Our customers weld branches and nozzles on pipe with circle welders, and their operators have nothing good to hang the machine from.
We need a carriage that is pushed by hand along a monorail, with a hand-operated lift that sets the welder down on the pipe and takes it off again.

1. Rail: a tube 203.2 mm high and 101.6 mm deep, with a 50.8 x 12.7 mm flat bar welded along its back that stands 19 mm above the tube. The rail's ends are closed by stops, so the carriage goes on from above. It must not tip or lift off.
2. Load: welders up to 90 kg, in front of the rail, each hung by a plain upright shaft of 31.75 mm that enters from below.
3. Vertical travel of at least 300 mm, with a solid stop at each end. Winding hard into a stop must do no damage.
4. At most 50 N at the hand, height set to 1 mm, and the load stays put when the hand lets go. There is no power at the rail.
5. The welder settles on the pipe by its own weight and is never forced down.
6. Rails are not true: allow plumbing by 1 degree fore and aft, and 0.5 degree sideways.
7. Hold the welder's leads, pulling 100 N, at least 150 mm behind the rail.
8. At most 700 mm along the rail, 450 mm above the tube at the highest position, and 40 kg.
9. Any rope or chain must break at no less than five times its working pull. Any drum keeps two turns.
10. Indoor use among spatter and grinding dust, with gloves. Customers have inch tools, so use unified threads.
11. A motor lift and a lever lift may follow on the same body, without new machining.
12. 60 a year, at a middle price. We have milling, turning, grinding, sheet and welding shops. Suppliers offer castings, forgings, extrusions, mouldings, gears, heat treatment and all common finishes.

The designer's answer:

**What hangs, and how far out**

I take 1,000 N for the 90 kg welder, and 60 N for the slide that carries it. With a slide, its guides and a coupling stacked in front of the body, the welder's shaft ends up 101 mm in front of the front plate and 198 mm in front of the rollers that rest on the rail. The carriage therefore has to resist 1,000 N x 198 mm = 198 N m of tipping, besides its own weight.

**Holding on to one rail**

A plain trolley on the tube's top needs a counterweight. At 200 mm behind those top rollers that is about 100 kg, against a limit of 40 kg for everything. So I use the bar along the rail's back.

Ten cam rollers surround the rail:
- two on top carry the weight
- four run on the front face
- two hook behind the bar
- two reach 17 mm under the tube

The rear rollers and the lower front ones are 164 mm apart in height, so the tipping moment gives 198 / 0.164 = 1.2 kN, or 0.72 kN on each rear roller with the carriage's own weight. The rear bolts can slide 9 mm in their slots to set the clearance. The pair under the tube sits on separate keeper blocks, screwed on from below once the carriage hangs on the rail, because the end stops bar the way in.

**A rope, because it cannot push**

A trapezoidal screw would lift this load easily, but it would also press the welder onto the pipe. A rope only pulls. I choose 1/8 inch galvanised rope of 8.9 kN for a pull of 1.06 kN.

On a 38.1 mm barrel the drum torque is 1,060 N x 20.64 mm = 21.9 N m. A 368 mm handwheel straight on the drum would need 124 N, and the load would run away when released. A 28 to 1 worm gear cures the first and helps with the second. Its lead angle is atan(7.85 / (pi x 40)) = 3.6 degrees, so it holds while the friction coefficient stays above about 0.06.

Without friction the hand would need 21.9 / 28 = 0.78 N m. I estimate that a quarter of the work gets through, which makes 3 N m, or 17 N at the rim. One turn lifts 4.6 mm. The price is 65 turns for the full travel.

**A wheel that slips to spare the frame**

The winch frame is bent from 5 mm S355. I estimate that, with a quarter of the work getting through, it begins to yield at about 9 N m on the handwheel, only 50 N at the rim, which any arm can exceed. So the hub drives through a greased bronze cone of 8 degrees a side, pressed by nine disc springs. With friction of 0.1 and 640 N, the cone gives 0.1 x 640 x 12.3 mm / sin 8 = 5.7 N m, and rubbing at the springs adds a little. Shims set each winch to slip at 5.5 to 6.5 N m, above the 4 N m that a loaded start may take. The cone is on the hand's side of the worm, so a slipping hub leaves the load on the worm, which in oil needs the brake described under 4 to hold it.

**Guiding the slide through grit**

An oiled dovetail would collect grinding dust. I use four sealed vee wheels on centres of 127 by 254 mm, running on two steel tracks. The right-hand pair sits on legs with 1 mm of eccentricity, turned by spanner to take out the play.

The slide bar is aluminium, 610 x 76 x 19 mm. In steel it would weigh 4.6 kg more. The tracks are C45 with hardened edges, screwed behind the bar.

Going up, the coupling plate meets a tongue under the bridge plate. Going down, the rod for the leads meets the wheel plate. At either end the tracks still reach at least 21 mm past the wheels' axles.

**Plumb, and the leads**

The wheel plate hangs between nuts on four 3/8 inch studs, 178 mm apart in height, which tilt it fore and aft. Sideways lean comes from the play of the two coupling bolts.

The leads tie to a 1/2 inch rod that passes over the rail. 100 N at 383 mm from its nut gives 38 N m, about 360 MPa at the thread's root. Mild steel would bend, so the rod is 42CrMo4, bought hardened and tempered, which yields at over 650 MPa.

**Plates that take screws in their edges**

The body is 12.7 mm aluminium 6061, thick enough for 1/4 inch threads in the plate edges. Front and top plates of the same thickness in steel would add 17.6 kg and bring the carriage to 50 kg. Spare holes in the front, top and bridge plates await the later lifts.

**Making sixty a year**

- Plates, bars and blocks are milled from stock sections, drilled and anodised. The end plates are cut as L shapes that clear the rail, left and right from one blank.
- Spacers, legs, shafts and the cone are turned.
- The frame is cut flat and bent at a radius of one thickness. Its gearbox seat and bearing boss are machined after welding, so that they line up.
- The handwheel and drum are welded from simple pieces.
- The gear case is a sand casting in grey iron, with draft, fillets and a fully milled room.
- Rollers, guide wheels, the bronze worm wheel, springs, shims, seals, rope, chain and fasteners are bought.

**Order of assembly**

1. Fit the two load rollers with their blocks to the top plate, then screw on the corner bar, front plate and end plates. Add the other blocks and rollers, and the studs. The keeper blocks and their rollers wait until the carriage hangs on the rail.
2. Build the wheel plate with its supports and guide wheels, and hang it on the studs.
3. Feed in the slide from above. Add the rod, the coupling and then the bridge plate.
4. Bolt on the winch frame, hold the drum in it and push the gearbox's shaft through. Pin the drum upright, where a press reaches it through the open frame.
5. Fit the rope and the handwheel, fill with oil, and shim the hub to its slip torque.

**Check against the brief**

The thicker frame asked for under 3 and the brake under 4 are not in the model that follows. They hold up the release, and so do the pricing under 12 and the life test that sets when the rope is renewed.

1. Rail: met. The roller space is 205 by 115 mm, with 1.8 mm of play in height and 1 mm in depth. The carriage will not run on a tube without the bar.
2. Load: bore met at 31.85 mm. Two set screws alone grip the welder's shaft, so the grip is to be tested. If both loosen, a chain catches the welder, so that the shaft can stay plain. The chain hangs on a 5/16 inch bolt between the coupling's ears and closes with a quick link, which must break at no less than 5 x 2 = 10 kN, around a part of the welder that does not turn. Both come in the box, as the length follows the welder. The operator winds up until the chain is just tight, and only then tightens the set screws: without slack a sudden load at most doubles, to 2 x 1,000 N = 2 kN. The catch is to be tested too.
3. Travel: met, 302 mm between solid stops. Damage: missed. I estimate 260 MPa in the frame, of 355, with the hub slipping at 6.5 N m and about a quarter of the work getting through. At the worm friction of 0.06 under 4 up to half gets through, which makes about 500 MPa and would bend the frame. So it must be made of about 8 mm sheet, which brings that to some 200 MPa, and larger, so that the drum still fits. Then winding into the stops is to be tested.
4. Hand force: 17 N, and 23 N from rest, by calculation; to be tested. Height: met, 1 mm is 78 degrees of the wheel. Holding: missed. In oil the worm's friction can fall to 0.06, so its shaft must be lengthened for a brake of 1 N m that drags only on lowering, against the 0.8 N m with which the load can drive it back where the rope leans most. The brake's one-way clutch, its lining and its place are still to be worked out: behind the gear case only 12 mm are free before the bridge plate, and in front the handwheel would have to stand further out. Then the holding is to be tested under vibration. Raising stays as light, and lowering takes about 3 - 2 x 0.78 + 1 = 2.4 N m, or 14 N.
5. Settling by weight: met. The operator must stop winding when the rope goes slack.
6. Plumb: met. One degree needs 3.1 mm on the studs, and 5.6 mm of thread is free. The coupling gives 0.68 degree.
7. Leads: met by calculation, tied 194 mm behind the rail.
8. Size and mass: met, with 635 mm, 396 mm and about 32 kg.
9. Rope: met, over 8 times its pull even where it leans most, and six turns left. Chain: met, as 3/16 inch grade 30 breaks at 14 kN, 7 times the 2 kN of a catch. The swaged eye is to be pull-tested.
10. Surroundings: the rollers and guide wheels are sealed and the gears run in oil. Rope, tracks, the slip cone and the drum's outer bush are open, so their life is to be tested. So is work with gloves. Unified threads: met, except for the oil plugs' pipe threads.
11. Later lifts: the holes are there; to be tested when those lifts are designed.
12. Price: not costed, so not shown; parts and hours are to be priced before release.

Weak spots I accept:
- The rope bends at only 13 times its diameter, which shortens its life. A 64 mm barrel would raise the drum torque by 60%. A break drops the welder, so the rope is searched for broken wires at each service and renewed after a number of lifts that the life test must set.
- The rope leans 12 degrees at the top of the travel, which loads the guide wheels.
- The 1/4 inch plate screws stand one diameter from the plates' edges.
- The cone wears. By my estimate 0.05 mm on its radius costs a quarter of the slip torque, so the pull at the rim is checked at each service and re-shimmed.

design.py (build123d, millimetres) builds the pieces and their assembly, and ends with product, the parts list, where each made piece names the folder of its shop programs. Its other words: bodies: what moves as one, the first standing still; joins: how the copies of a body hold; joints: a tree, each at 0 in the pose drawn; stops: copies that meet at the end of a range; couples: gears, screws, belts and cables; cables: drawn only; order: each copy with the way it comes from, and how far; show: about six seconds of the product at work; stands: false if it is held, hung or bolted down; mounted: what a wall, door or bench holds; part_of: the larger machine; in_place: wound, tied or threaded where it sits; carries: the load of its use; yearly: how many are made in a year; spec: the ratings, loads, sizes and flows of such a product; tolerances: datums, sizes and fits that matter, by piece. Part 1 of 2:

FILE: design.py
"""Monorail welding carriage with a hand winch. x runs along the rail, the slide faces -y."""
from collections import namedtuple
from math import atan2, cos, hypot, pi, radians, sin, tan

from build123d import *

IN = 25.4
UP, DOWN, FRONT, BACK, LEFT, RIGHT = (0, 0, 1), (0, 0, -1), (0, -1, 0), (0, 1, 0), (-1, 0, 0), (1, 0, 0)
SIDES = (-1, 1)
MIN, MID, MAX = Align.MIN, Align.CENTER, Align.MAX

# Unified coarse threads: tap drill, clearance drill, countersink, hexagon key, spanner, nut height
Thread = namedtuple("Thread", "name d pitch core free sink key af nut", defaults=[0] * 5)
UNC_10 = Thread("10-24", 0.19 * IN, IN / 24, 3.8, 5.3)
UNC_1_4 = Thread("1/4-20", IN / 4, IN / 20, 5.1, 6.8, 12.2, 4)
UNC_5_16 = Thread("5/16-18", 5 / 16 * IN, IN / 18, 6.5, 8.5, 0, 4.8, 12.7, 6.7)
UNC_3_8 = Thread("3/8-16", 3 / 8 * IN, IN / 16, 8, 10.2, 18.5, 5.6, 14.3, 8.3)
UNC_1_2 = Thread("1/2-13", IN / 2, IN / 13, 10.8, 13.5, 0, 6.4, 19, 11.1)
NPT_1_8 = Thread("1/8-27 NPT", 10.2, IN / 27, 8.7)  # taper plugs with sealant in straight pipe threads, drawn parallel
SINK_ANGLE, LEAD_IN_ANGLE, WASHER_T, LOCK_T = 82, 60, 1.6, 2.4
PLAY, PRESS, END_PLAY, SEAL_GRIP = 0.05, 0.05, 0.2, 0.2

# The rail is an 8 x 4 inch tube with a 2 x 1/2 inch flat bar welded along its back, which stands 3/4 inch above its top
RAIL_D, RAIL_BAR_T, RAIL_PLAY = 4 * IN, IN / 2, 1  # the whole tread of the rear rollers runs behind that bar

# Body
BODY_L, BODY_H, BODY_D, PLATE_T = 24 * IN, 251, 8 * IN, IN / 2
END_D, END_LEG, END_R = 143, IN, IN / 4
BAR, BAR_INSET, BACKING_L, BACKING_T = IN, 24, 5.5 * IN, 7 / 8 * IN
STUD_X, STUD_PITCH = 2.25 * IN, 7 * IN
STUD_Z = (-BAR_INSET, -BAR_INSET - STUD_PITCH)
BLOCK_L, BLOCK_H, BLOCK_T, BLOCK_PITCH, AXLE_H = 2.25 * IN, 1.25 * IN, 0.75 * IN, 37, 0.75 * IN
BLOCK_X, BLOCK_Z = (BODY_L - BLOCK_L) / 2, -60.5
LOAD_X, LOAD_Y = 10.5 * IN, 117.5  # the blocks whose rollers run on top of the rail
CLAMP_H, CLAMP_HOLE_Z, KEEPER_H = 1.5 * IN, (25.5, 13), 35
KEEPER_SCREW_X, KEEPER_SCREW_Y, KEEPER_SINK = 11, 37.5, 9
ROLLER_D, ROLLER_W, ROLLER_BORE, AXLE_L, AXLE_SEAT = 1.25 * IN, 20.6, 3 / 8 * IN, IN, 5.2  # yoke cam roller 1-1/4
REAR_Y, REAR_SLOT, SPACER_D, SPACER_H = PLATE_T + AXLE_H + ROLLER_D + RAIL_D + RAIL_BAR_T + RAIL_PLAY, 9, IN, 16
EDGE_X, BACKING_X, SCREW_DEPTH = (-11 * IN, -6 * IN, 0, 6 * IN, 11 * IN), 1.25 * IN, 15.5
END_DEPTH = 14.7  # of the threads in the front plate's ends: the drill's point for the top ones stops 3 short of the outer edge screws' holes
CORNER_FRONT_X, CORNER_TOP_X = (-273, -165, 165, 273), (-260, -111, 111, 260)
END_FRONT_Z, END_TOP_Y, END_CORNER = (-PLATE_T / 2, -73, -124, -175, -226), (73, 133.5), 19
SPARE_X, SPARE_Z, LEVER_X, LEVER_Z = 20.5, (-BAR_INSET, -73), 3 * IN, (-117.5, -175, -232)  # fixing holes for the other lifts that share this body
BOX_X, BOX_Y, DRIVE_X = (119, 242), (40, 193), 248  # spare fixing holes
DRIVE_POINTS = [(214.5, 178), (214.5, 98), (DRIVE_X, 44.5), (299, 44.5)]

# Slide bridge
MOUNT_W, MOUNT_H, MOUNT_T = 6 * IN, 11 * IN, 3 / 8 * IN
MOUNT_Y, MOUNT_Z = -UNC_3_8.nut - WASHER_T - MOUNT_T, sum(STUD_Z) / 2
SUPPORT_L, SUPPORT_T, SUPPORT_H, SUPPORT_LIP = 5.5 * IN, IN, 50, IN / 2
BRIDGE_L, BRIDGE_W, BRIDGE_T = MOUNT_W + 2 * SUPPORT_LIP, 2 * IN, IN
TONGUE_W, TONGUE_H = 4 * IN, 0.75 * IN  # under the bridge plate: it backs the winch frame and stops the slide
SUPPORT_X, BRIDGE_PITCH, SIDE_PITCH = MOUNT_W / 2, 1.25 * IN, 2 * IN
FOOT_PITCH, FOOT_EDGE = 40, 7.5  # screws from behind into the supports, 1.5 diameters from the wheel plate's edge
MOTOR_X, MOTOR_STAY = (-14.5, 17.5), (-52.5, 0, -IN / 2)  # fixing holes for the motor lift
GUIDE_D, GUIDE_W, GUIDE_BORE, GUIDE_VEE = 45.8, 5 / 8 * IN, 12, 0.75 * IN  # vee guide wheel size 3
GUIDE_X, GUIDE_PITCH, GUIDE_RACE = 2.5 * IN, 10 * IN, 29
LEG_D, LEG_H, LEG_SPIGOT, SPIGOT_D, LEG_HOLE, ECCENTRIC = 0.75 * IN, 3 / 8 * IN, 15.4, GUIDE_BORE - PLAY, 8, 1
PRELOAD = 5  # degrees that the eccentric legs are turned in: their wheels press the slide against the fixed ones

# Slide
SLIDE_L, SLIDE_W, SLIDE_T, SLIDE_TOP = 24 * IN, 3 * IN, 0.75 * IN, 113.5
TRACK_W, TRACK_T, TRACK_STEP, TRACK_LAND = 7 / 8 * IN, 3 / 8 * IN, IN / 8, 0.4
TRACK_VEE, TRACK_HOLE, TRACK_PITCH = GUIDE_X - GUIDE_VEE - SLIDE_W / 2, 3 / 8 * IN, 5.5 * IN
SLIDE_Y = MOUNT_Y - LEG_H - GUIDE_W / 2 - (TRACK_T / 2 - TRACK_STEP)
ROD_L, ROD_X, ROD_DROP, ROD_THREAD = 17.25 * IN, -12, IN / 2, 50
HANGER_LAP, HANGER_T, HANGER_BOLT_Z = 104, 0.75 * IN, (IN, 3.25 * IN)
COUPLING_H, COUPLING_D, COUPLING_SIDE, COUPLING_BORE, BORE_Y = 3 * IN, 1.75 * IN, 30, 1.25 * IN + 0.1, -24
EAR_L, EAR_W, EAR_GAP, EAR_TIP, EYE_Y, CROSS_D = 1.25 * IN, 1.5 * IN, 16, 1.5 * IN, -62, IN / 2
COUPLING_SCREW_X, COUPLING_PITCH, REAR_SET_Z, BORE_LEAD = 27, 44, -12, 3  # screws of the coupling block, and the lead-in under its bore
CHAIN_Y, CHAIN_Z = -60, -62  # the bolt under the rope's eye, for the chain that catches the welder
TOP = SLIDE_L + COUPLING_H - SLIDE_TOP  # the body's top over the floor

# Winch
FRAME_W, FRAME_H, FRAME_LEGS = 4.5 * IN, 3.5 * IN, (108, 80)
FRAME_T = 5
FRAME_R = FRAME_T  # bend radius
FRAME_BOLT_X, FRAME_BOLT_Z, AXIS_Y = IN, 1.25 * IN, -57
SEAT_CUT, REGISTER_D, REGISTER_H, SPIGOT_H, SPIGOT_LEAD = 0.5, 1.5 * IN, 3.5, 2, 0.5  # the left leg is faced, and the cover is centred in it and in the case
BOSS_D, BOSS_L, BOSS_SPIGOT, BOSS_BORE = 1.25 * IN, 0.75 * IN, 28, 7 / 8 * IN
BARREL_D, BARREL_HUB, BARREL_ENDS, COVE, COLLAR_D, COLLAR_T = 1.5 * IN, 32, (-51, 50), 5, 49, 1
FLANGE_D, FLANGE_T, FLANGE_X, WELD_GAP = 100, 6, (-32.5, 37), 0.3
SHAFT_D, WORM_SHAFT_D = 0.75 * IN, 5 / 8 * IN
CASE_W, CASE_R, CASE_HEAD, CASE_TOP, CASE_BOLT, LUG_R = 60, 46, 60, 84, 33.5, 9.5
DRAFT, CAST_R = 1, 3  # draft and fillets of the casting
COVER_T, GASKET_D, GROOVE_W, GROOVE_H, GROOVE_OUT = 6, 2, 2.5, 1.5, 2  # an O-ring lies in the cover, which is clamped metal to metal
CASE_FACE = CASE_W / 2 - COVER_T
ROOM_R, ROOM_TOP, ROOM_FLOOR, ROOM_CORNER, PAD_Y = 39, 78.5, -24, 10, 25  # the room for the gears is milled all over
NOSE_D, NOSE_Y, PLUG_R, FILLER = 32, 44.5, 31, -17.5
BUSH_D, BUSH_FLANGE, BUSH_T, BUSH_L, BUSH_END = 0.75 * IN, IN, 1.6, NOSE_Y - PAD_Y, 3
CLOSED_BORE = WORM_SHAFT_D + 0.04  # it closes to size when the bush is pressed in
WORM_SEAL, DRUM_SEAL, SEAL_LEAD, PIN_LEAD = (IN, IN / 4), (1.125 * IN, 4.8), 0.7, 1.2  # lead-ins of the seals' bores, and of the holes that their lips pass
MODULE, TEETH, PRESSURE, BACKLASH, WORM_D, WORM_L, WORM_COVE, WHEEL_D, WHEEL_HUB = 2.5, 28, 20, 0.25, 40, 28, 1, 76, 34
LEAD, WORM_Z = pi * MODULE, (MODULE * TEETH + WORM_D) / 2
WORM_END = PAD_Y - BUSH_T - END_PLAY
WHEEL_FACE, WHEEL_END = CASE_W / 2 - BUSH_L - BUSH_T - END_PLAY, CASE_FACE - SPIGOT_H - END_PLAY
SEAT_X = SEAT_CUT - FRAME_W / 2
CASE_X = SEAT_X - CASE_W / 2
SHAFT_ENDS = (BUSH_END + 1 - CASE_W / 2, FRAME_W / 2 + BOSS_L - CASE_X)
WORM_PIN, WHEEL_PIN, DRUM_PIN, PIN_D, WORM_PIN_D = 18.5, 15, -45, 6, 4
HUB_D, HUB_L, HUB_Z, HUB_SEAT, HUB_RECESS = 1.25 * IN, 53.5, 46, 28, 16.5
RIM_R, RIM_ROD, SPOKE_Z, SPOKES, COPE_GAP, COPE_TIP = 176, 5 / 8 * IN, 45, 3, 0.2, 2.5
ROPE_D, ROPE_TURNS, ROPE_PITCH, ROPE_X = IN / 8, 6.5, 3.25, -2.5  # the rope winds toward the middle, and leaves the drum over the eye
ROPE_R, EYE_R, EYE_ANGLE, THIMBLE_T, SLEEVE_Z, SLEEVE_L = (BARREL_D + ROPE_D) / 2, 11, 17, 3, 34, 16
STOP_D, STOP_L, KEYHOLE_D, KEYHOLE_W, KEYHOLE_L = 8.3, 8, 10, 5, 9  # the rope's stop sleeve hooks into a keyhole in the left flange

# The rated load takes 3 N m, or up to 4 from rest. Disc springs on a shoulder screw press the hub on a greased bronze cone, and shims under the
# screw's head set each winch to slip at 6 N m: against a stop the rope gets 2.3 kN. A slipping hub leaves the load on the worm, which in oil needs a brake to hold it.
# As drawn the friction is 0.1 and the springs give 640 N; at 0.15 they are set to 430 N, at 0.06 to 990 N (5.5 N m) of their rated 1010
SLIP_TORQUE = (5.5, 6.5)  # N m
CONE_D, CONE_ANGLE, CONE_COLLAR, CONE_L, CONE_GAP, CONE_PIN, SEAT_R = 27, 8, 8, 25.5, 1, 4.5, 1
DISCS, DISC_D, DISC_BORE, DISC_T, DISC_FREE, DISC_SQUEEZE = 9, 16, 8.2, 0.9, 1.25, 0.16  # DIN 2093 A16
SHIM_D, SHIM_BORE, SHIM_T, FINE_SHIM_T, FINE_SHIMS = 14, 8, 0.5, 0.2, 5  # DIN 988; they make packs of 0.5 to 4 in steps of 0.1, thick rings outermost
HUB_SCREW_D, HUB_SCREW_L, HUB_SCREW_HEAD = 5 / 16 * IN, 5 / 8 * IN, 2.8  # its shoulder is tightened on the end of the worm shaft
DISC_H, PACK_H, CONE_Z = DISC_FREE - DISC_SQUEEZE, 2 * SHIM_T + FINE_SHIMS * FINE_SHIM_T, HUB_Z + CONE_GAP
HUB_FLOOR = CONE_GAP + CONE_L + HUB_SCREW_L - PACK_H - DISCS * DISC_H
WORM_SHAFT_ENDS = (BUSH_END + 1 - NOSE_Y, CONE_Z + CONE_L)

# Travel of the slide: down until the cord rod meets the wheel plate, up until the coupling plate meets the bridge's tongue.
# The tracks then still reach 32 past the upper wheels' axles, or 21 past the lower ones'
LOWER = MOUNT_Z + MOUNT_H / 2 - (SLIDE_TOP - ROD_DROP - UNC_1_2.d / 2)
RAISE = MOUNT_Z - BRIDGE_W / 2 - TONGUE_H - (SLIDE_TOP - SLIDE_L + HANGER_LAP)


def at(point, face=UP):
    """A place on a face, with its z axis pointing out of the metal."""
    return Plane(point, x_dir=(0, face[0], 0) if face[0] else RIGHT, z_dir=face).location


class Holes(namedtuple("Holes", "kind face points d depth blind thread mouth lead", defaults=(False, None, None, 0))):
    """Equal holes in one face of a piece. The mouth is a counterbore's diameter and depth, the lead the depth of a lead-in."""

    def places(self, piece=Pos(), lift=0):
        return [piece * at(point, self.face) * Pos(0, 0, lift) for point in self.points]


def clear(thread, face, points, depth, mouth=None):
    return Holes("drilled", face, points, thread.free, depth, mouth=mouth)


def sunk(thread, face, points, depth):
    return Holes("countersunk", face, points, thread.free, depth, thread=thread)


def tapped(thread, face, points, depth, blind=False, mouth=None):
    return Holes("tapped", face, points, thread.d, depth, blind, thread, mouth)


def eased_hole(shaft_d, z, d):
    """A pin's hole across a shaft, with both mouths eased for the seal's lip that passes over them."""
    return [Holes(kind, (s, 0, 0), [(s * shaft_d / 2, 0, z)], d, shaft_d, lead=PIN_LEAD) for s, kind in zip(SIDES, ("eased", "drilled"))]


def pair(x, y, z):
    return [(-x, y, z), (x, y, z)]


def cut_holes(table):
    """Cuts a table of holes in the part that is being built."""
    for holes in table:
        with Locations(*holes.places()):
            if holes.kind == "countersunk":
                CounterSinkHole(holes.d / 2, holes.thread.sink / 2, holes.depth, SINK_ANGLE)
            else:
                Cylinder(holes.d / 2, holes.depth, align=(MID, MID, MAX), mode=Mode.SUBTRACT)
            if holes.mouth:
                Hole(holes.mouth[0] / 2, holes.mouth[1])
            if holes.lead:
                r = (holes.mouth[0] if holes.mouth else holes.d) / 2
                Cone(r, r + holes.lead * tan(radians(LEAD_IN_ANGLE / 2)), holes.lead, align=(MID, MID, MAX), mode=Mode.SUBTRACT)
            if holes.blind and holes.thread:  # room under the tap
                Hole(holes.thread.core / 2, holes.depth + 2 * holes.thread.pitch)


# Front plate: origin at the middle of its top front edge, which is the body's origin
EDGE_SCREWS = sunk(UNC_1_4, FRONT, [(x, 0, -PLATE_T / 2) for x in EDGE_X], PLATE_T)
FRONT_SCREWS = sunk(UNC_3_8, FRONT, [(x, 0, -BAR_INSET) for x in CORNER_FRONT_X]
                    + [p for s in SIDES for p in pair(BLOCK_X + s * BLOCK_PITCH / 2, 0, BLOCK_Z)]
                    + [p for s, z in zip(SIDES, CLAMP_HOLE_Z) for p in pair(BLOCK_X + s * BLOCK_PITCH / 2, 0, z - BODY_H)], PLATE_T)
BACKING_SCREWS = clear(UNC_1_4, FRONT, pair(BACKING_X, 0, STUD_Z[1]), PLATE_T, mouth=(11, 6.8))
STUDS = clear(UNC_3_8, FRONT, [p for z in STUD_Z for p in pair(STUD_X, 0, z)], PLATE_T)
FRONT_PLATE_HOLES = [
    EDGE_SCREWS, FRONT_SCREWS, BACKING_SCREWS, STUDS,
    clear(UNC_3_8, FRONT, [p for z in SPARE_Z for p in pair(SPARE_X, 0, z)] + [p for z in LEVER_Z for p in pair(LEVER_X, 0, z)], PLATE_T),
    sunk(UNC_3_8, FRONT, [(s * BLOCK_PITCH / 2, 0, z - BODY_H) for s, z in zip((1, -1), CLAMP_HOLE_Z)], PLATE_T),
    tapped(UNC_10, UP, [(DRIVE_X, PLATE_T / 2, 0)], 10, blind=True),
    *[tapped(UNC_1_4, (s, 0, 0), [(s * BODY_L / 2, PLATE_T / 2, z) for z in END_FRONT_Z], END_DEPTH, blind=True) for s in SIDES]]


def make_front_plate():
    with BuildPart() as plate:
        Box(BODY_L, PLATE_T, BODY_H, align=(MID, MIN, MAX))
        cut_holes(FRONT_PLATE_HOLES)
    return plate.part


# Top plate: the body's origin
TOP_SCREWS = sunk(UNC_3_8, UP, [(x, BAR_INSET, 0) for x in CORNER_TOP_X] + [p for s in SIDES for p in pair(LOAD_X + s * BLOCK_PITCH / 2, LOAD_Y, 0)], PLATE_T)
REAR_SLOTS = pair(LOAD_X, REAR_Y - REAR_SLOT / 2, 0)
TOP_PLATE_HOLES = [
    TOP_SCREWS,
    Holes("drilled", UP, [(x, y, 0) for x in BOX_X for y in BOX_Y], 3.5, PLATE_T),
    tapped(UNC_10, UP, [(x, y, 0) for x, y in DRIVE_POINTS], PLATE_T),
    tapped(UNC_1_4, FRONT, [(x, PLATE_T, -PLATE_T / 2) for x in EDGE_X], SCREW_DEPTH, blind=True),
    *[tapped(UNC_1_4, (s, 0, 0), [(s * BODY_L / 2, y, -PLATE_T / 2) for y in END_TOP_Y], SCREW_DEPTH, blind=True) for s in SIDES]]


def make_top_plate():
    with BuildPart() as plate:
        with BuildSketch():
            with Locations((0, PLATE_T)):
                Rectangle(BODY_L, BODY_D - PLATE_T, align=(MID, MIN))
            with Locations(*REAR_SLOTS):
                SlotCenterToCenter(REAR_SLOT, UNC_3_8.free, rotation=90, mode=Mode.SUBTRACT)
        extrude(amount=-PLATE_T)
        cut_holes(TOP_PLATE_HOLES)
    return plate.part


def end_plate_holes(side):
    small = [(0, PLATE_T / 2, z) for z in END_FRONT_Z] + [(0, y, -PLATE_T / 2) for y in END_TOP_Y]
    return [sunk(UNC_1_4, (side, 0, 0), small, PLATE_T), sunk(UNC_3_8, (side, 0, 0), [(0, END_CORNER, -END_CORNER)], PLATE_T)]


def end_plate_outline():
    with BuildSketch() as outline:
        Rectangle(END_D, END_LEG, align=(MIN, MAX))
        Rectangle(END_LEG, BODY_H, align=(MIN, MAX))
        fillet([v for v in outline.vertices() if Vector(v).length > 1], END_R)
    return outline.sketch


def make_end_plate(side):
    """Origin at the top front corner of its outer face."""
    with BuildPart() as plate:
        extrude(Plane.YZ * end_plate_outline(), PLATE_T, dir=(-side, 0, 0))
        cut_holes(end_plate_holes(side))
    return plate.part


# Corner bar: the body's origin
CORNER_BAR_HOLES = [
    tapped(UNC_3_8, FRONT, [(x, PLATE_T, -BAR_INSET) for x in (*CORNER_FRONT_X, -STUD_X, STUD_X)], BAR),
    clear(UNC_3_8, FRONT, pair(SPARE_X, PLATE_T, -BAR_INSET), BAR),
    tapped(UNC_3_8, UP, [(x, BAR_INSET, -PLATE_T) for x in CORNER_TOP_X], BAR),
    *[tapped(UNC_3_8, (s, 0, 0), [(s * BODY_L / 2, END_CORNER, -END_CORNER)], SCREW_DEPTH, blind=True) for s in SIDES]]


def make_corner_bar():
    with BuildPart() as bar:
        with Locations((0, PLATE_T, -PLATE_T)):
            Box(BODY_L, BAR, BAR, align=(MID, MIN, MAX))
        cut_holes(CORNER_BAR_HOLES)
    return bar.part


BACKING_BAR_HOLES = [tapped(UNC_3_8, FRONT, pair(STUD_X, 0, 0), BACKING_T), tapped(UNC_1_4, FRONT, pair(BACKING_X, 0, 0), BACKING_T)]


def make_backing_bar():
    with BuildPart() as bar:
        Box(BACKING_L, BACKING_T, BAR, align=(MID, MIN, MID))
        cut_holes(BACKING_BAR_HOLES)
    return bar.part


# The blocks take 3/8 x 1 shoulder screws, whose shoulder stands in a counterbore
AXLE_MOUTH, AXLE_DEPTH = (ROLLER_BORE, AXLE_SEAT), 20
BLOCK_AXLE = tapped(UNC_5_16, DOWN, [(0, AXLE_H, -BLOCK_T / 2)], BLOCK_T, mouth=AXLE_MOUTH)
ROLLER_BLOCK_HOLES = [tapped(UNC_3_8, FRONT, pair(BLOCK_PITCH / 2, 0, 0), SCREW_DEPTH, blind=True), BLOCK_AXLE]


def make_roller_block():
    with BuildPart() as block:
        Box(BLOCK_L, BLOCK_H, BLOCK_T, align=(MID, MIN, MID))
        cut_holes(ROLLER_BLOCK_HOLES)
    return block.part


CLAMP_AXLE = tapped(UNC_5_16, UP, [(0, AXLE_H, CLAMP_H)], AXLE_DEPTH, blind=True, mouth=AXLE_MOUTH)


def clamp_block_holes(side):
    return [tapped(UNC_3_8, FRONT, [(side * s * BLOCK_PITCH / 2, 0, z) for s, z in zip(SIDES, CLAMP_HOLE_Z)], SCREW_DEPTH, blind=True), CLAMP_AXLE,
            tapped(UNC_1_4, DOWN, pair(KEEPER_SCREW_X, KEEPER_SCREW_Y - PLATE_T, 0), SCREW_DEPTH, blind=True)]

def make_clamp_block(side):
    with BuildPart() as block:
        Box(BLOCK_L, BLOCK_H, CLAMP_H, align=(MID, MIN, MIN))
        cut_holes(clamp_block_holes(side))
    return block.part


KEEPER_AXLE = tapped(UNC_5_16, BACK, [(0, PLATE_T + BLOCK_H, -KEEPER_H / 2)], AXLE_DEPTH, blind=True, mouth=AXLE_MOUTH)
KEEPER_SCREWS = clear(UNC_1_4, DOWN, pair(KEEPER_SCREW_X, KEEPER_SCREW_Y, -KEEPER_H), KEEPER_H, mouth=(11, KEEPER_SINK))


def make_keeper_block():
    with BuildPart() as block:
        Box(BLOCK_L, PLATE_T + BLOCK_H, KEEPER_H, align=(MID, MIN, MAX))
        cut_holes([KEEPER_AXLE, KEEPER_SCREWS])
    return block.part


def make_ring(outer, bore, height):
    """Spacers, washers and plain bushes, standing on z = 0."""
    with BuildPart() as ring:
        Cylinder(outer / 2, height, align=(MID, MID, MIN))
        Hole(bore / 2)
    return ring.part


def make_roller_spacer():
    return make_ring(SPACER_D, UNC_3_8.free, SPACER_H)


# Wheel plate: origin at the middle of its front face
FOOT_X = SUPPORT_X - FOOT_EDGE

LEG_HOLES = tapped(UNC_5_16, FRONT, [(s * GUIDE_X, 0, t * GUIDE_PITCH / 2) for s in SIDES for t in SIDES], MOUNT_T)
FOOT_SCREWS = clear(UNC_10, FRONT, [p for s in SIDES for p in pair(FOOT_X, 0, s * FOOT_PITCH / 2)], MOUNT_T)
WHEEL_PLATE_HOLES = [
    LEG_HOLES, FOOT_SCREWS, clear(UNC_3_8, FRONT, [p for s in SIDES for p in pair(STUD_X, 0, s * STUD_PITCH / 2)], MOUNT_T),
    *[tapped(UNC_1_4, (s, 0, 0), [(s * MOUNT_W / 2, MOUNT_T / 2, k * SIDE_PITCH) for k in (-1, 0, 1)], SCREW_DEPTH, blind=True) for s in SIDES]]


def make_wheel_plate():
    with BuildPart() as plate:
        Box(MOUNT_W, MOUNT_T, MOUNT_H, align=(MID, MIN, MID))
        cut_holes(WHEEL_PLATE_HOLES)
    return plate.part


# Bridge support: origin in the corner of the step that sits on the wheel plate's right edge
SIDE_SCREWS = clear(UNC_1_4, RIGHT, [(SUPPORT_LIP, MOUNT_T / 2, k * SIDE_PITCH) for k in (-1, 0, 1)], SUPPORT_LIP)
SUPPORT_HOLES = [SIDE_SCREWS, tapped(UNC_10, BACK, [(-FOOT_EDGE, 0, s * FOOT_PITCH / 2) for s in SIDES], 12, blind=True),
                 tapped(UNC_3_8, FRONT, [(0, -SUPPORT_H, s * BRIDGE_PITCH / 2) for s in SIDES], SCREW_DEPTH, blind=True)]


def support_outline():
    half = [(SUPPORT_LIP, SUPPORT_L / 2), (-SUPPORT_LIP, SUPPORT_L / 2), (-SUPPORT_H, BRIDGE_W / 2)]
    with BuildSketch() as outline:
        Polygon(*half, *[(y, -z) for y, z in reversed(half)], align=None)
    return outline.sketch


def make_bridge_support():
    with BuildPart() as support:
        extrude(Plane.YZ * support_outline(), SUPPORT_T / 2, both=True)
        Box(SUPPORT_T, SUPPORT_LIP, SUPPORT_L, align=(MAX, MIN, MID), mode=Mode.SUBTRACT)
        cut_holes(SUPPORT_HOLES)
    return support.part


# Bridge plate: origin at the middle of its front face
BRIDGE_SCREWS = clear(UNC_3_8, FRONT, [p for s in SIDES for p in pair(SUPPORT_X, 0, s * BRIDGE_PITCH / 2)], BRIDGE_T)
BRIDGE_PLATE_HOLES = [
    BRIDGE_SCREWS, tapped(UNC_3_8, FRONT, pair(FRAME_BOLT_X, 0, 0), BRIDGE_T),
    clear(UNC_3_8, FRONT, [(x, 0, s * BRIDGE_PITCH / 2) for x, s in ((MOTOR_X[0], 1), (MOTOR_X[1], 1), (MOTOR_X[1], -1))], BRIDGE_T),
    tapped(UNC_3_8, FRONT, [MOTOR_STAY], BRIDGE_T)]


def make_bridge_plate():
    with BuildPart() as plate:
        Box(BRIDGE_L, BRIDGE_T, BRIDGE_W, align=(MID, MIN, MID))
        Box(TONGUE_W, BRIDGE_T, BRIDGE_W / 2 + TONGUE_H, align=(MID, MIN, MAX))
        cut_holes(BRIDGE_PLATE_HOLES)
    return plate.part


def make_leg(eccentric=0):
    """The guide wheel sits on the spigot. The eccentric leg has a hexagon to turn it by."""
    with BuildPart() as leg:
        with BuildSketch():
            RegularPolygon(LEG_D / 2, 6, major_radius=False) if eccentric else Circle(LEG_D / 2)
        extrude(amount=LEG_H)
        Cylinder(SPIGOT_D / 2, LEG_H + LEG_SPIGOT, align=(MID, MID, MIN))
        chamfer(leg.edges().sort_by(Axis.Z)[-1], 0.3)
        with Locations((0, -eccentric)):
            Hole(LEG_HOLE / 2)
    return leg.part


# Slide bar: origin at the middle of its lower rear edge
TRACK_STATIONS = [k * TRACK_PITCH for k in range(-2, 3)]
ROD_HOLE = clear(UNC_1_2, FRONT, [(ROD_X, -SLIDE_T, SLIDE_L - ROD_DROP)], SLIDE_T)
SLIDE_BAR_HOLES = [ROD_HOLE, tapped(UNC_3_8, FRONT, [(0, -SLIDE_T, z) for z in HANGER_BOLT_Z], SLIDE_T),
                   tapped(UNC_10, FRONT, [p for z in TRACK_STATIONS for p in pair(SLIDE_W / 2 - TRACK_HOLE, -SLIDE_T, SLIDE_L / 2 + z)], SLIDE_T)]


def make_slide_bar():
    with BuildPart() as bar:
        Box(SLIDE_W, SLIDE_T, SLIDE_L, align=(MID, MAX, MIN))
        cut_holes(SLIDE_BAR_HOLES)
    return bar.part


# Track: it lies along x, with the origin in the corner of its shoulder and the vee toward +y
TRACK_TIP, TRACK_MID = TRACK_VEE - TRACK_LAND, TRACK_STEP - TRACK_T / 2
TRACK_SCREWS = clear(UNC_10, UP, [(x, -TRACK_HOLE, 0) for x in TRACK_STATIONS], TRACK_T - TRACK_STEP)


def make_track():
    with BuildPart() as track:
        with Locations((0, TRACK_TIP, TRACK_MID)):
            Box(SLIDE_L, TRACK_W, TRACK_T, align=(MID, MAX, MID))
        chamfer(track.edges().filter_by(Axis.X).group_by(Axis.Y)[-1], TRACK_T / 2 - TRACK_LAND)
        Box(SLIDE_L, TRACK_W, TRACK_STEP, align=(MID, MAX, MIN), mode=Mode.SUBTRACT)
        cut_holes([TRACK_SCREWS])
    return track.part


def make_cord_rod():
    with BuildPart() as rod:
        Cylinder(UNC_1_2.d / 2, ROD_L, align=(MID, MID, MAX))
        chamfer(rod.edges().filter_by(GeomType.CIRCLE), 1)
    return rod.part


# Coupling plate: origin on its front face, level with the foot of the slide
HANGER_BOLTS = clear(UNC_3_8, FRONT, [(0, 0, z) for z in HANGER_BOLT_Z], HANGER_T)
COUPLING_POINTS = [(s * COUPLING_SCREW_X, (t * COUPLING_PITCH - COUPLING_H) / 2) for s in SIDES for t in SIDES]
COUPLING_SCREWS = clear(UNC_5_16, BACK, [(x, HANGER_T, z) for x, z in COUPLING_POINTS], HANGER_T, mouth=(13.5, 8))
COUPLING_PLATE_HOLES = [HANGER_BOLTS, COUPLING_SCREWS, clear(UNC_5_16, BACK, [(0, HANGER_T, REAR_SET_Z)], HANGER_T),
                        tapped(UNC_5_16, LEFT, [(-SLIDE_W / 2, HANGER_T / 2, sum(HANGER_BOLT_Z) / 2)], 12, blind=True)]


def make_coupling_plate():
    with BuildPart() as plate:
        with Locations((0, 0, -COUPLING_H)):
            Box(SLIDE_W, HANGER_T, COUPLING_H + HANGER_LAP, align=(MID, MIN, MIN))
        cut_holes(COUPLING_PLATE_HOLES)
    return plate.part


# Coupling block: origin at the middle of its top rear edge. The bore slips over the welder's 1-1/4 inch shaft
EYE_Z = -COUPLING_H / 2
CROSS_HOLE = Holes("drilled", RIGHT, [(EAR_W / 2, EYE_Y, EYE_Z)], CROSS_D, EAR_W)
CHAIN_HOLE = clear(UNC_5_16, RIGHT, [(EAR_W / 2, CHAIN_Y, CHAIN_Z)], EAR_W)
SET_HOLES = [tapped(UNC_5_16, BACK, [(0, 0, REAR_SET_Z)], -BORE_Y - COUPLING_BORE / 2 + 1),
             tapped(UNC_5_16, RIGHT, [(SLIDE_W / 2, BORE_Y, EYE_Z)], (SLIDE_W - COUPLING_BORE) / 2 + 1)]
SHAFT_BORE = Holes("bored", DOWN, [(0, BORE_Y, -COUPLING_H)], COUPLING_BORE, COUPLING_H, lead=BORE_LEAD)
COUPLING_BLOCK_HOLES = [SHAFT_BORE, CROSS_HOLE, CHAIN_HOLE, *SET_HOLES, tapped(UNC_5_16, BACK, [(x, 0, z) for x, z in COUPLING_POINTS], 17, blind=True)]
COUPLING_PLAN = [(SLIDE_W / 2, 0), (SLIDE_W / 2, -COUPLING_SIDE), (EAR_W / 2, -COUPLING_D), (EAR_W / 2, -COUPLING_D - EAR_L)]
EAR_SIDE = [(-COUPLING_D, 0), (-COUPLING_D - EAR_L, EYE_Z + EAR_TIP / 2), (-COUPLING_D - EAR_L, -COUPLING_H)]


def make_coupling_block():
    with BuildPart() as block:
        with BuildSketch():
            Polygon(*[(-x, y) for x, y in COUPLING_PLAN], *reversed(COUPLING_PLAN), align=None)
            with Locations((0, -COUPLING_D)):
                Rectangle(EAR_GAP, EAR_L, align=(MID, MAX), mode=Mode.SUBTRACT)
        extrude(amount=-COUPLING_H)
        with BuildSketch(Plane.YZ):
            Polygon((0, 0), *EAR_SIDE, (0, -COUPLING_H), align=None)
        extrude(amount=SLIDE_W, both=True, mode=Mode.INTERSECT)
        cut_holes(COUPLING_BLOCK_HOLES)
    return block.part


# Winch frame: origin at the middle of its back
CASE_BOLTS = [(s * CASE_BOLT, t * CASE_BOLT) for s in SIDES for t in SIDES]
FRAME_BOLTS = clear(UNC_3_8, FRONT, pair(FRAME_BOLT_X, -FRAME_T, FRAME_BOLT_Z), FRAME_T)
SEAT_BOLTS = clear(UNC_5_16, LEFT, [(SEAT_X, AXIS_Y + y, z) for y, z in CASE_BOLTS], FRAME_T - SEAT_CUT)
REGISTER = Holes("bored", LEFT, [(SEAT_X, AXIS_Y, 0)], REGISTER_D, FRAME_T - SEAT_CUT)
BOSS_HOLE = Holes("cut", RIGHT, [(FRAME_W / 2, AXIS_Y, 0)], BOSS_SPIGOT + WELD_GAP, FRAME_T)


def make_winch_frame():
    with BuildPart() as frame:
        with BuildSketch() as section:
            Rectangle(FRAME_W, FRAME_T, align=(MID, MAX))
            for side, leg in zip(SIDES, FRAME_LEGS):
                with Locations((side * (FRAME_W - FRAME_T) / 2, 0)):
                    Rectangle(FRAME_T, leg, align=(MID, MAX))
            fillet(section.vertices().group_by(Axis.Y)[-2], FRAME_R)
            fillet(section.vertices().group_by(Axis.Y)[-1], FRAME_R + FRAME_T)
        extrude(amount=FRAME_H / 2, both=True)
        split(bisect_by=Plane.YZ.offset(SEAT_X))  # the gearbox's seat
        cut_holes([FRAME_BOLTS, SEAT_BOLTS, REGISTER, BOSS_HOLE])
    return frame.part


def make_frame_boss():
    with BuildPart() as boss:
        Cylinder(BOSS_D / 2, BOSS_L, align=(MID, MID, MIN))
        Cylinder(BOSS_SPIGOT / 2, FRAME_T, align=(MID, MID, MAX))
        Hole(BOSS_BORE / 2)
    return boss.part


BARREL_HOLES = [Holes("drilled", RIGHT, [(BARREL_HUB / 2, 0, DRUM_PIN)], PIN_D, BARREL_HUB)]


def make_drum_barrel():
    left, right = FLANGE_X
    with BuildPart() as barrel:
        with BuildSketch(Plane.XZ) as profile:
            with Locations((0, BARREL_ENDS[0])):
                Rectangle(BARREL_HUB / 2, BARREL_ENDS[1] - BARREL_ENDS[0], align=MIN)
            with Locations((0, left)):
                Rectangle(COLLAR_D / 2, right - left, align=MIN)
            with Locations((BARREL_D / 2, left + COLLAR_T)):
                RectangleRounded(3 * COVE, right - left - 2 * COLLAR_T, COVE, align=MIN, mode=Mode.SUBTRACT)
        revolve(axis=Axis.Z)
        Hole(SHAFT_D / 2)
        cut_holes(BARREL_HOLES)
    return barrel.part


def make_drum_flange():
    with BuildPart() as flange:
        with BuildSketch():
            Circle(FLANGE_D / 2)
            Circle((BARREL_HUB + WELD_GAP) / 2, mode=Mode.SUBTRACT)
            with Locations(Location((ROPE_R, -ROPE_R), -45)):
                SlotCenterPoint((KEYHOLE_L / 2, 0), (0, 0), KEYHOLE_W, mode=Mode.SUBTRACT)
                with Locations((KEYHOLE_L, 0)):
                    Circle(KEYHOLE_D / 2, mode=Mode.SUBTRACT)
        extrude(amount=FLANGE_T)
    return flange.part


DRUM_SHAFT_HOLES = [Holes("drilled", RIGHT, [(SHAFT_D / 2, 0, WHEEL_PIN)], PIN_D, SHAFT_D), *eased_hole(SHAFT_D, DRUM_PIN - CASE_X, PIN_D)]


def make_drum_shaft():  # origin at the middle of the worm wheel
    with BuildPart() as shaft:
        with Locations((0, 0, -WHEEL_FACE)):
            Cylinder((SHAFT_D - PLAY) / 2, SHAFT_ENDS[1] + WHEEL_FACE, align=(MID, MID, MIN))
            Cylinder((WORM_SHAFT_D - PLAY) / 2, -SHAFT_ENDS[0] - WHEEL_FACE, align=(MID, MID, MAX))
        ends = shaft.edges().filter_by(GeomType.CIRCLE).group_by(Axis.Z)
        chamfer([end.sort_by(SortBy.RADIUS)[-1] for end in ends], 0.8)
        cut_holes(DRUM_SHAFT_HOLES)
    return shaft.part


# Gear case: origin at the middle of the worm wheel, on the parting of the casting
SIDE_PLUGS = tapped(NPT_1_8, LEFT, [(-CASE_W / 2, y, z) for y, z in ((-PLUG_R, 0), (PLUG_R, 0), (0, -PLUG_R))], CASE_W / 2 + ROOM_FLOOR)
TOP_PLUG = tapped(NPT_1_8, UP, [(FILLER, FILLER, CASE_TOP)], 10)
WORM_BORE = Holes("reamed", FRONT, [(0, -NOSE_Y, WORM_Z)], BUSH_D, 2 * NOSE_Y, mouth=(WORM_SEAL[0], WORM_SEAL[1] + SEAL_LEAD), lead=SEAL_LEAD)
CASE_HOLES = [
    SIDE_PLUGS, TOP_PLUG, clear(UNC_5_16, RIGHT, [(CASE_FACE, y, z) for y, z in CASE_BOLTS], CASE_FACE + CASE_W / 2),
    Holes("reamed", RIGHT, [(BUSH_L - CASE_W / 2, 0, 0)], BUSH_D, BUSH_L), WORM_BORE]


def case_outline():
    with BuildSketch() as outline:
        Circle(CASE_R)
        Rectangle(CASE_HEAD, CASE_TOP, align=(MID, MIN))
        with Locations(*CASE_BOLTS):
            Circle(LUG_R)
        fillet([v for v in outline.vertices() if 1 < abs(v.Y) < CASE_TOP - 1 and abs(v.X) > 1], CAST_R)
        fillet(outline.vertices().group_by(Axis.Y)[-1], CAST_R / 2)
    return outline.sketch


def room_outline():
    with BuildSketch() as outline:
        Circle(ROOM_R)
        Rectangle(2 * PAD_Y, ROOM_TOP, align=(MID, MIN))
        fillet([v for v in outline.vertices() if v.Y > 1], ROOM_CORNER)
    return outline.sketch


def drafted(outline, x, reach):
    """A body that stands on an outline across x and narrows over its reach."""
    with BuildPart() as body:
        extrude(Plane.YZ.offset(x) * outline, abs(reach), dir=(reach, 0, 0))
        draft(body.faces().sort_by(Axis.X)[1:-1], Plane((x, 0, 0), z_dir=(reach, 0, 0)), DRAFT)
    return body.part


def case_outside(stock=0):
    """The casting's outside, with stock on its two faces and its noses."""
    with BuildPart() as outside:
        for side, reach in zip(SIDES, (CASE_W / 2, CASE_FACE)):
            add(drafted(case_outline(), 0, side * (reach + stock)))
        with Locations(at((0, 0, WORM_Z), FRONT)):
            Cylinder(NOSE_D / 2, 2 * (NOSE_Y + stock))
    return outside.part


def make_gear_case():
    with BuildPart() as case:
        add(case_outside())
        extrude(Plane.YZ.offset(ROOM_FLOOR) * room_outline(), CASE_W, dir=RIGHT, mode=Mode.SUBTRACT)
        with Locations(at((-CASE_W / 2, 0, 0), RIGHT)):  # the boss of the drum shaft's bush
            Cylinder(NOSE_D / 2, BUSH_L, align=(MID, MID, MIN))
        cut_holes(CASE_HOLES)
    return case.part


# Case cover: origin on its joint face
COVER_BOLTS = clear(UNC_5_16, DOWN, [(y, z, 0) for y, z in CASE_BOLTS], COVER_T)
SEAL_BORE = Holes("bored", UP, [(0, 0, COVER_T + REGISTER_H)], SHAFT_D + 2, 2 * COVER_T, mouth=(DRUM_SEAL[0], DRUM_SEAL[1] + SEAL_LEAD), lead=SEAL_LEAD)


def make_case_cover():
    with BuildPart() as cover:
        extrude(case_outline(), COVER_T)
        with BuildSketch():
            add(offset(room_outline(), GROOVE_OUT + GROOVE_W / 2, mode=Mode.PRIVATE))
            add(offset(room_outline(), GROOVE_OUT - GROOVE_W / 2, mode=Mode.PRIVATE), mode=Mode.SUBTRACT)
        extrude(amount=GROOVE_H, dir=UP, mode=Mode.SUBTRACT)
        Cylinder(ROOM_R - PLAY / 2, SPIGOT_H, align=(MID, MID, MAX))
        Cylinder((REGISTER_D - PLAY) / 2, COVER_T + REGISTER_H, align=(MID, MID, MIN))
        chamfer([cover.edges().sort_by(Axis.Z)[end] for end in (0, -1)], SPIGOT_LEAD)
        cut_holes([COVER_BOLTS, SEAL_BORE])
    return cover.part


def make_gasket():  # the O-ring as it lies in its groove
    path = room_outline().wire().offset_2d(GROOVE_OUT)
    with BuildPart() as gasket:
        with BuildSketch(Plane(path @ 0, z_dir=path % 0)):
            Circle(GASKET_D / 2)
        sweep(path=path)
    return gasket.part


def make_bush(length, closed=False):
    """A flanged bush: the flange stands on z = 0, the body goes down into the case."""
    with BuildPart() as bush:
        Cylinder(BUSH_FLANGE / 2, BUSH_T, align=(MID, MID, MIN))
        Cylinder((BUSH_D + PRESS) / 2, length, align=(MID, MID, MAX))
        chamfer(bush.edges().sort_by(Axis.Z)[0], 0.4)
        Hole(CLOSED_BORE / 2, length - BUSH_END) if closed else Hole(WORM_SHAFT_D / 2)
    return bush.part


def make_closed_bush():
    return make_bush(BUSH_L, closed=True)


WORM_HOLES = [Holes("drilled", RIGHT, [(BUSH_FLANGE / 2, 0, -WORM_PIN)], WORM_PIN_D, BUSH_FLANGE)]
WORM_ROOT, WORM_TIP = WORM_D / 2 - 1.25 * MODULE, WORM_D / 2 + MODULE
WORM_GAP = LEAD / 2 - 2.5 * MODULE * tan(radians(PRESSURE))  # width of the groove at its root

def make_worm():  # single start; left hand, so that clockwise raises the slide
    depth = WORM_TIP + 0.5 - WORM_ROOT
    mouth = WORM_GAP / 2 + depth * tan(radians(PRESSURE))
    with BuildPart() as groove:
        with BuildSketch(Plane.XZ):
            Polygon((WORM_ROOT, WORM_GAP / 2), (WORM_ROOT, -WORM_GAP / 2), (WORM_ROOT + depth, -mouth), (WORM_ROOT + depth, mouth), align=None)
        sweep(path=Edge.make_helix(LEAD, LEAD, WORM_D / 2, lefthand=True), is_frenet=True)
    with BuildPart() as worm:
        Cylinder(WORM_TIP, WORM_L)
        Cylinder(BUSH_FLANGE / 2, 2 * WORM_END)
        fillet([e for e in worm.edges().filter_by(GeomType.CIRCLE) if e.radius < WORM_ROOT and abs(e.center().Z) < WORM_END - 1], WORM_COVE)
        for turn in range(-2, 3):
            add(Pos(0, 0, (turn - 0.25) * LEAD) * groove.part, mode=Mode.SUBTRACT)
        Hole(WORM_SHAFT_D / 2)
        cut_holes(WORM_HOLES)
    return worm.part


END_THREAD = tapped(UNC_1_4, UP, [(0, 0, WORM_SHAFT_ENDS[1])], 14, blind=True)
WORM_SHAFT_HOLES = [Holes("drilled", RIGHT, [(WORM_SHAFT_D / 2, 0, -WORM_PIN)], WORM_PIN_D, WORM_SHAFT_D),
                    *eased_hole(WORM_SHAFT_D, CONE_Z + CONE_PIN, WORM_PIN_D), END_THREAD]


def make_worm_shaft():  # origin at the middle of the worm
    with BuildPart() as shaft:
        with Locations((0, 0, WORM_SHAFT_ENDS[0])):
            Cylinder((WORM_SHAFT_D - PLAY) / 2, WORM_SHAFT_ENDS[1] - WORM_SHAFT_ENDS[0], align=(MID, MID, MIN))
        chamfer(shaft.edges().filter_by(GeomType.CIRCLE), 0.8)
        cut_holes(WORM_SHAFT_HOLES)
    return shaft.part


WHEEL_R = MODULE * TEETH / 2

def tooth_gap(z):
    """The gap that the worm's thread rolls into the wheel, at z from the wheel's middle."""
    deepest, slope = ((WORM_TIP + MODULE / 4)**2 - z**2)**0.5, tan(radians(PRESSURE))

    def flank(h, side, r=None):  # h: from the worm's axis
        reach, depth = hypot(h, z), h - WORM_D / 2
        thread = side * (LEAD / 4 + BACKLASH / 2 - (reach - WORM_D / 2) * slope) + LEAD * atan2(z, h) / (2 * pi)
        touch = depth / (side * slope * h / reach + LEAD * z / (2 * pi * reach**2))
        angle, r = atan2(touch, WHEEL_R - depth) - (touch - thread) / WHEEL_R, r or hypot(touch, WHEEL_R - depth)
        return r * sin(angle), r * cos(angle), z

    steps = [WORM_ROOT + (deepest - 1 - WORM_ROOT) * k / 4 for k in range(5)]
    with BuildLine() as gap:
        left, right = [Spline(*[flank(h, side) for h in steps]) for side in SIDES]
        Polyline(left @ 1, *[flank(steps[-1], side, WORM_Z - deepest) for side in SIDES], right @ 1)
        Line(right @ 0, left @ 0)
    return Face(gap.wire())


def make_worm_wheel():  # a stock wheel whose throated teeth wrap the worm and touch it along a line
    with BuildPart() as gap:
        loft([tooth_gap(k * (WHEEL_FACE + 0.3) / 2) for k in range(-2, 3)])
    with BuildPart() as wheel:
        Cylinder(WHEEL_D / 2, 2 * WHEEL_FACE)
        Torus(WORM_Z, WORM_D / 2 - MODULE, mode=Mode.SUBTRACT)
        with PolarLocations(0, TEETH, 180 / TEETH):
            add(gap.part, mode=Mode.SUBTRACT)
        Cylinder(WHEEL_HUB / 2, WHEEL_END, align=(MID, MID, MIN))
        Hole(SHAFT_D / 2)
        cut_holes([Holes("drilled", RIGHT, [(WHEEL_HUB / 2, 0, WHEEL_PIN)], PIN_D, WHEEL_HUB)])
    return wheel.part


CONE_HOLES = [Holes("drilled", RIGHT, [(CONE_D / 2, 0, CONE_PIN)], WORM_PIN_D, CONE_D)]
TAPER = 2 * tan(radians(CONE_ANGLE))
CONE_TIP, SEAT_MOUTH, SEAT_END = CONE_D - TAPER * (CONE_L - CONE_COLLAR), CONE_D + 1, CONE_D - TAPER * (HUB_SEAT - CONE_GAP - CONE_COLLAR)
SEAT_START = CONE_GAP + CONE_COLLAR - (SEAT_MOUTH - CONE_D) / TAPER


def make_slip_cone():  # pinned on the 5/8 inch worm shaft
    with BuildPart() as cone:
        with BuildSketch(Plane.XZ):
            Polygon((0, 0), (CONE_D / 2, 0), (CONE_D / 2, CONE_COLLAR), (CONE_TIP / 2, CONE_L), (0, CONE_L), align=None)
        revolve(axis=Axis.Z)
        Hole(WORM_SHAFT_D / 2)
        cut_holes(CONE_HOLES)
    return cone.part


def make_hub():
    """Origin at its rear face, where the cone goes in."""
    with BuildPart() as hub:
        Cylinder(HUB_D / 2, HUB_L, align=(MID, MID, MIN))
        chamfer(hub.edges().filter_by(GeomType.CIRCLE), 0.4)
        with BuildSketch(Plane.XZ) as seat:
            Polygon((0, 0), (SEAT_MOUTH / 2, 0), (SEAT_MOUTH / 2, SEAT_START), (SEAT_END / 2, HUB_SEAT), (0, HUB_SEAT), align=None)
            fillet(seat.vertices().group_by(Axis.Y)[-1].sort_by(Axis.X)[-1], SEAT_R)
        revolve(axis=Axis.Z, mode=Mode.SUBTRACT)
        with Locations((0, 0, HUB_L)):
            CounterBoreHole(UNC_5_16.free / 2, HUB_RECESS / 2, HUB_L - HUB_FLOOR)
    return hub.part


SPOKE_ENDS = (HUB_D / 2 - COPE_TIP - 0.5, RIM_R - COPE_TIP)


def make_spoke():
    """It lies along x from the wheel's axis, coped to the hub and to the rim."""
    with BuildPart() as spoke:
        with BuildSketch(Plane.YZ.offset(SPOKE_ENDS[0])):
            Circle(RIM_ROD / 2)
        extrude(amount=SPOKE_ENDS[1] - SPOKE_ENDS[0])
        Hole(HUB_D / 2 + COPE_GAP)
        with Locations(at((RIM_R, 0, 0), FRONT)):
            Hole(RIM_ROD / 2 + COPE_GAP)
    return spoke.part


def make_rim():
    with BuildPart() as rim:
        Torus(RIM_R, RIM_ROD / 2)
    return rim.part


# Bought parts. A screw's origin is on the face that bears on the work, or on top of a countersunk head, and its shank points down
def cut_socket(af, top, depth):
    extrude(Pos(0, 0, top) * Face(Wire.make_polygon([Vector(0, af / 3**0.5).rotate(Axis.Z, 60 * k) for k in range(6)])), depth, dir=DOWN, mode=Mode.SUBTRACT)


def make_cap_screw(thread, length):
    with BuildPart() as screw:
        Cylinder(0.75 * thread.d, thread.d, align=(MID, MID, MIN))
        chamfer(screw.edges().sort_by(Axis.Z)[-1], thread.d / 12)
        Cylinder(thread.d / 2, length, align=(MID, MID, MAX))
        cut_socket(0.8 * thread.d, thread.d, 0.6 * thread.d)
    return screw.part


def make_flat_screw(thread, length):
    with BuildPart() as screw:
        Cone(thread.d / 2, thread.sink / 2, (thread.sink - thread.d) / 2 / tan(radians(SINK_ANGLE / 2)), align=(MID, MID, MAX))
        Cylinder(thread.d / 2, length, align=(MID, MID, MAX))
        cut_socket(thread.key, 0, 0.4 * thread.d)
    return screw.part


def make_hexagon(af, height):
    with BuildPart() as hexagon:
        with BuildSketch():
            RegularPolygon(af / 2, 6, major_radius=False, rotation=30)
        extrude(amount=height)
        Cone(0.49 * af + height * 3**0.5, 0.49 * af, height, align=(MID, MID, MIN), mode=Mode.INTERSECT)
    return hexagon.part


def make_bolt(thread, length):
    with BuildPart() as bolt:
        add(make_hexagon(thread.af, 0.64 * thread.d))
        Cylinder(thread.d / 2, length, align=(MID, MID, MAX))
    return bolt.part


def make_flange_bolt(thread, length):
    with BuildPart() as bolt:
        add(make_bolt(thread, length))
        Cylinder(1.1 * thread.d, 1.2, align=(MID, MID, MIN))
    return bolt.part


def make_set_screw(thread, length):
    """Origin at its point."""
    with BuildPart() as screw:
        Cylinder(thread.d / 2, length, align=(MID, MID, MIN))
        chamfer(screw.edges().sort_by(Axis.Z)[0], thread.pitch * 0.8)
        cut_socket(thread.d / 2, length, 0.4 * thread.d)
    return screw.part


def make_shoulder_screw(d, length, thread, low_head=None):
    head = low_head or 0.64 * d
    with BuildPart() as screw:
        Cylinder(0.75 * d, head, align=(MID, MID, MIN))
        Cylinder((d - PLAY) / 2, length, align=(MID, MID, MAX))
        Cylinder(thread.d / 2, length + shoulder_thread(thread), align=(MID, MID, MAX))
        cut_socket(d / 2, head, 0.625 * head)
    return screw.part


def shoulder_thread(thread):
    return max(2 * thread.d - IN / 8, 7 / 16 * IN)


def make_nut(thread, collar=0):
    with BuildPart() as nut:
        add(make_hexagon(thread.af, thread.nut))
        Cylinder(0.46 * thread.af, thread.nut + collar, align=(MID, MID, MIN))
        Hole(thread.d / 2)
    return nut.part


def make_lock_washer():
    with BuildPart() as washer:
        add(make_ring(17.3, UNC_3_8.free, LOCK_T))
        Box(10, 0.6, 3 * LOCK_T, align=(MIN, MID, MID), mode=Mode.SUBTRACT)
    return washer.part


def make_disc_spring():
    """As fitted; origin at its middle."""
    with BuildPart() as disc:
        with BuildSketch(Plane.XZ.shift_origin((0, 0, -DISC_H / 2))):
            Polygon((DISC_D / 2, 0), (DISC_D / 2, DISC_T), (DISC_BORE / 2, DISC_H), (DISC_BORE / 2, DISC_H - DISC_T), align=None)
        revolve(axis=Axis.Z)
    return disc.part


def make_spring_pin(d, length):
    """ISO 8752, as fitted; origin at its middle."""
    with BuildPart() as pin:
        Cylinder(d / 2, length)
        chamfer(pin.edges().filter_by(GeomType.CIRCLE), 0.22 * d, 0.1 * d)
        Hole(0.3 * d)
        Box(0.12 * d, d, length, align=(MID, MAX, MID), mode=Mode.SUBTRACT)
    return pin.part


def make_plug():
    with BuildPart() as plug:
        with Locations((0, 0, -5)):
            Cylinder(NPT_1_8.d / 2, 7.5, align=(MID, MID, MIN))
        Box(7, 7, 9, align=(MID, MID, MIN))
    return plug.part


def make_roller_tyre():
    with BuildPart() as tyre:
        with Locations((0, 0, 0.8)):
            add(make_ring(ROLLER_D, 25.1, ROLLER_W - 1.6))
        chamfer(tyre.edges().filter_by(GeomType.CIRCLE).group_by(SortBy.RADIUS)[-1], 0.5)
    return tyre.part


def make_guide_wheel():
    r, half = GUIDE_D / 2, GUIDE_W / 2
    side = [(r, r - GUIDE_VEE), (r, r - GUIDE_VEE + 0.6), (18.5, half), (GUIDE_RACE / 2, half)]
    with BuildPart() as wheel:
        with BuildSketch(Plane.XZ):
            Polygon((GUIDE_VEE, 0), *side, *[(x, -z) for x, z in reversed(side)], align=None)
        revolve(axis=Axis.Z)
    return wheel.part


def make_guide_race():
    with BuildPart() as race:
        Cylinder(GUIDE_RACE / 2, GUIDE_W - 1.6)
        Cylinder(9, GUIDE_W)
        Hole(GUIDE_BORE / 2)
    return race.part


def make_rope_coil():
    """The turns on the drum, and the dead end with its stop sleeve behind the left flange."""
    start, outside = Vector(ROPE_R, 0, ROPE_X - ROPE_TURNS * ROPE_PITCH), Vector(ROPE_R, -ROPE_R, FLANGE_X[0] - FLANGE_T)
    with BuildPart() as coil:
        with BuildLine() as path:
            turns = Helix(ROPE_PITCH, ROPE_TURNS * ROPE_PITCH, ROPE_R, (0, 0, start.Z))
            FilletPolyline(outside, start - (turns % 0) * (ROPE_R / (turns % 0).Y), start, radius=7)
        with BuildSketch(Plane(outside)):
            Circle(ROPE_D / 2)
        sweep(path=path.wire())
        with Locations(outside):
            Cylinder(STOP_D / 2, STOP_L, align=(MID, MID, MAX))
    return coil.part


STRAND_X = ROPE_D / 2 + 0.1
EYE_START = Vector(EYE_R, 0).rotate(Axis.Z, EYE_ANGLE)
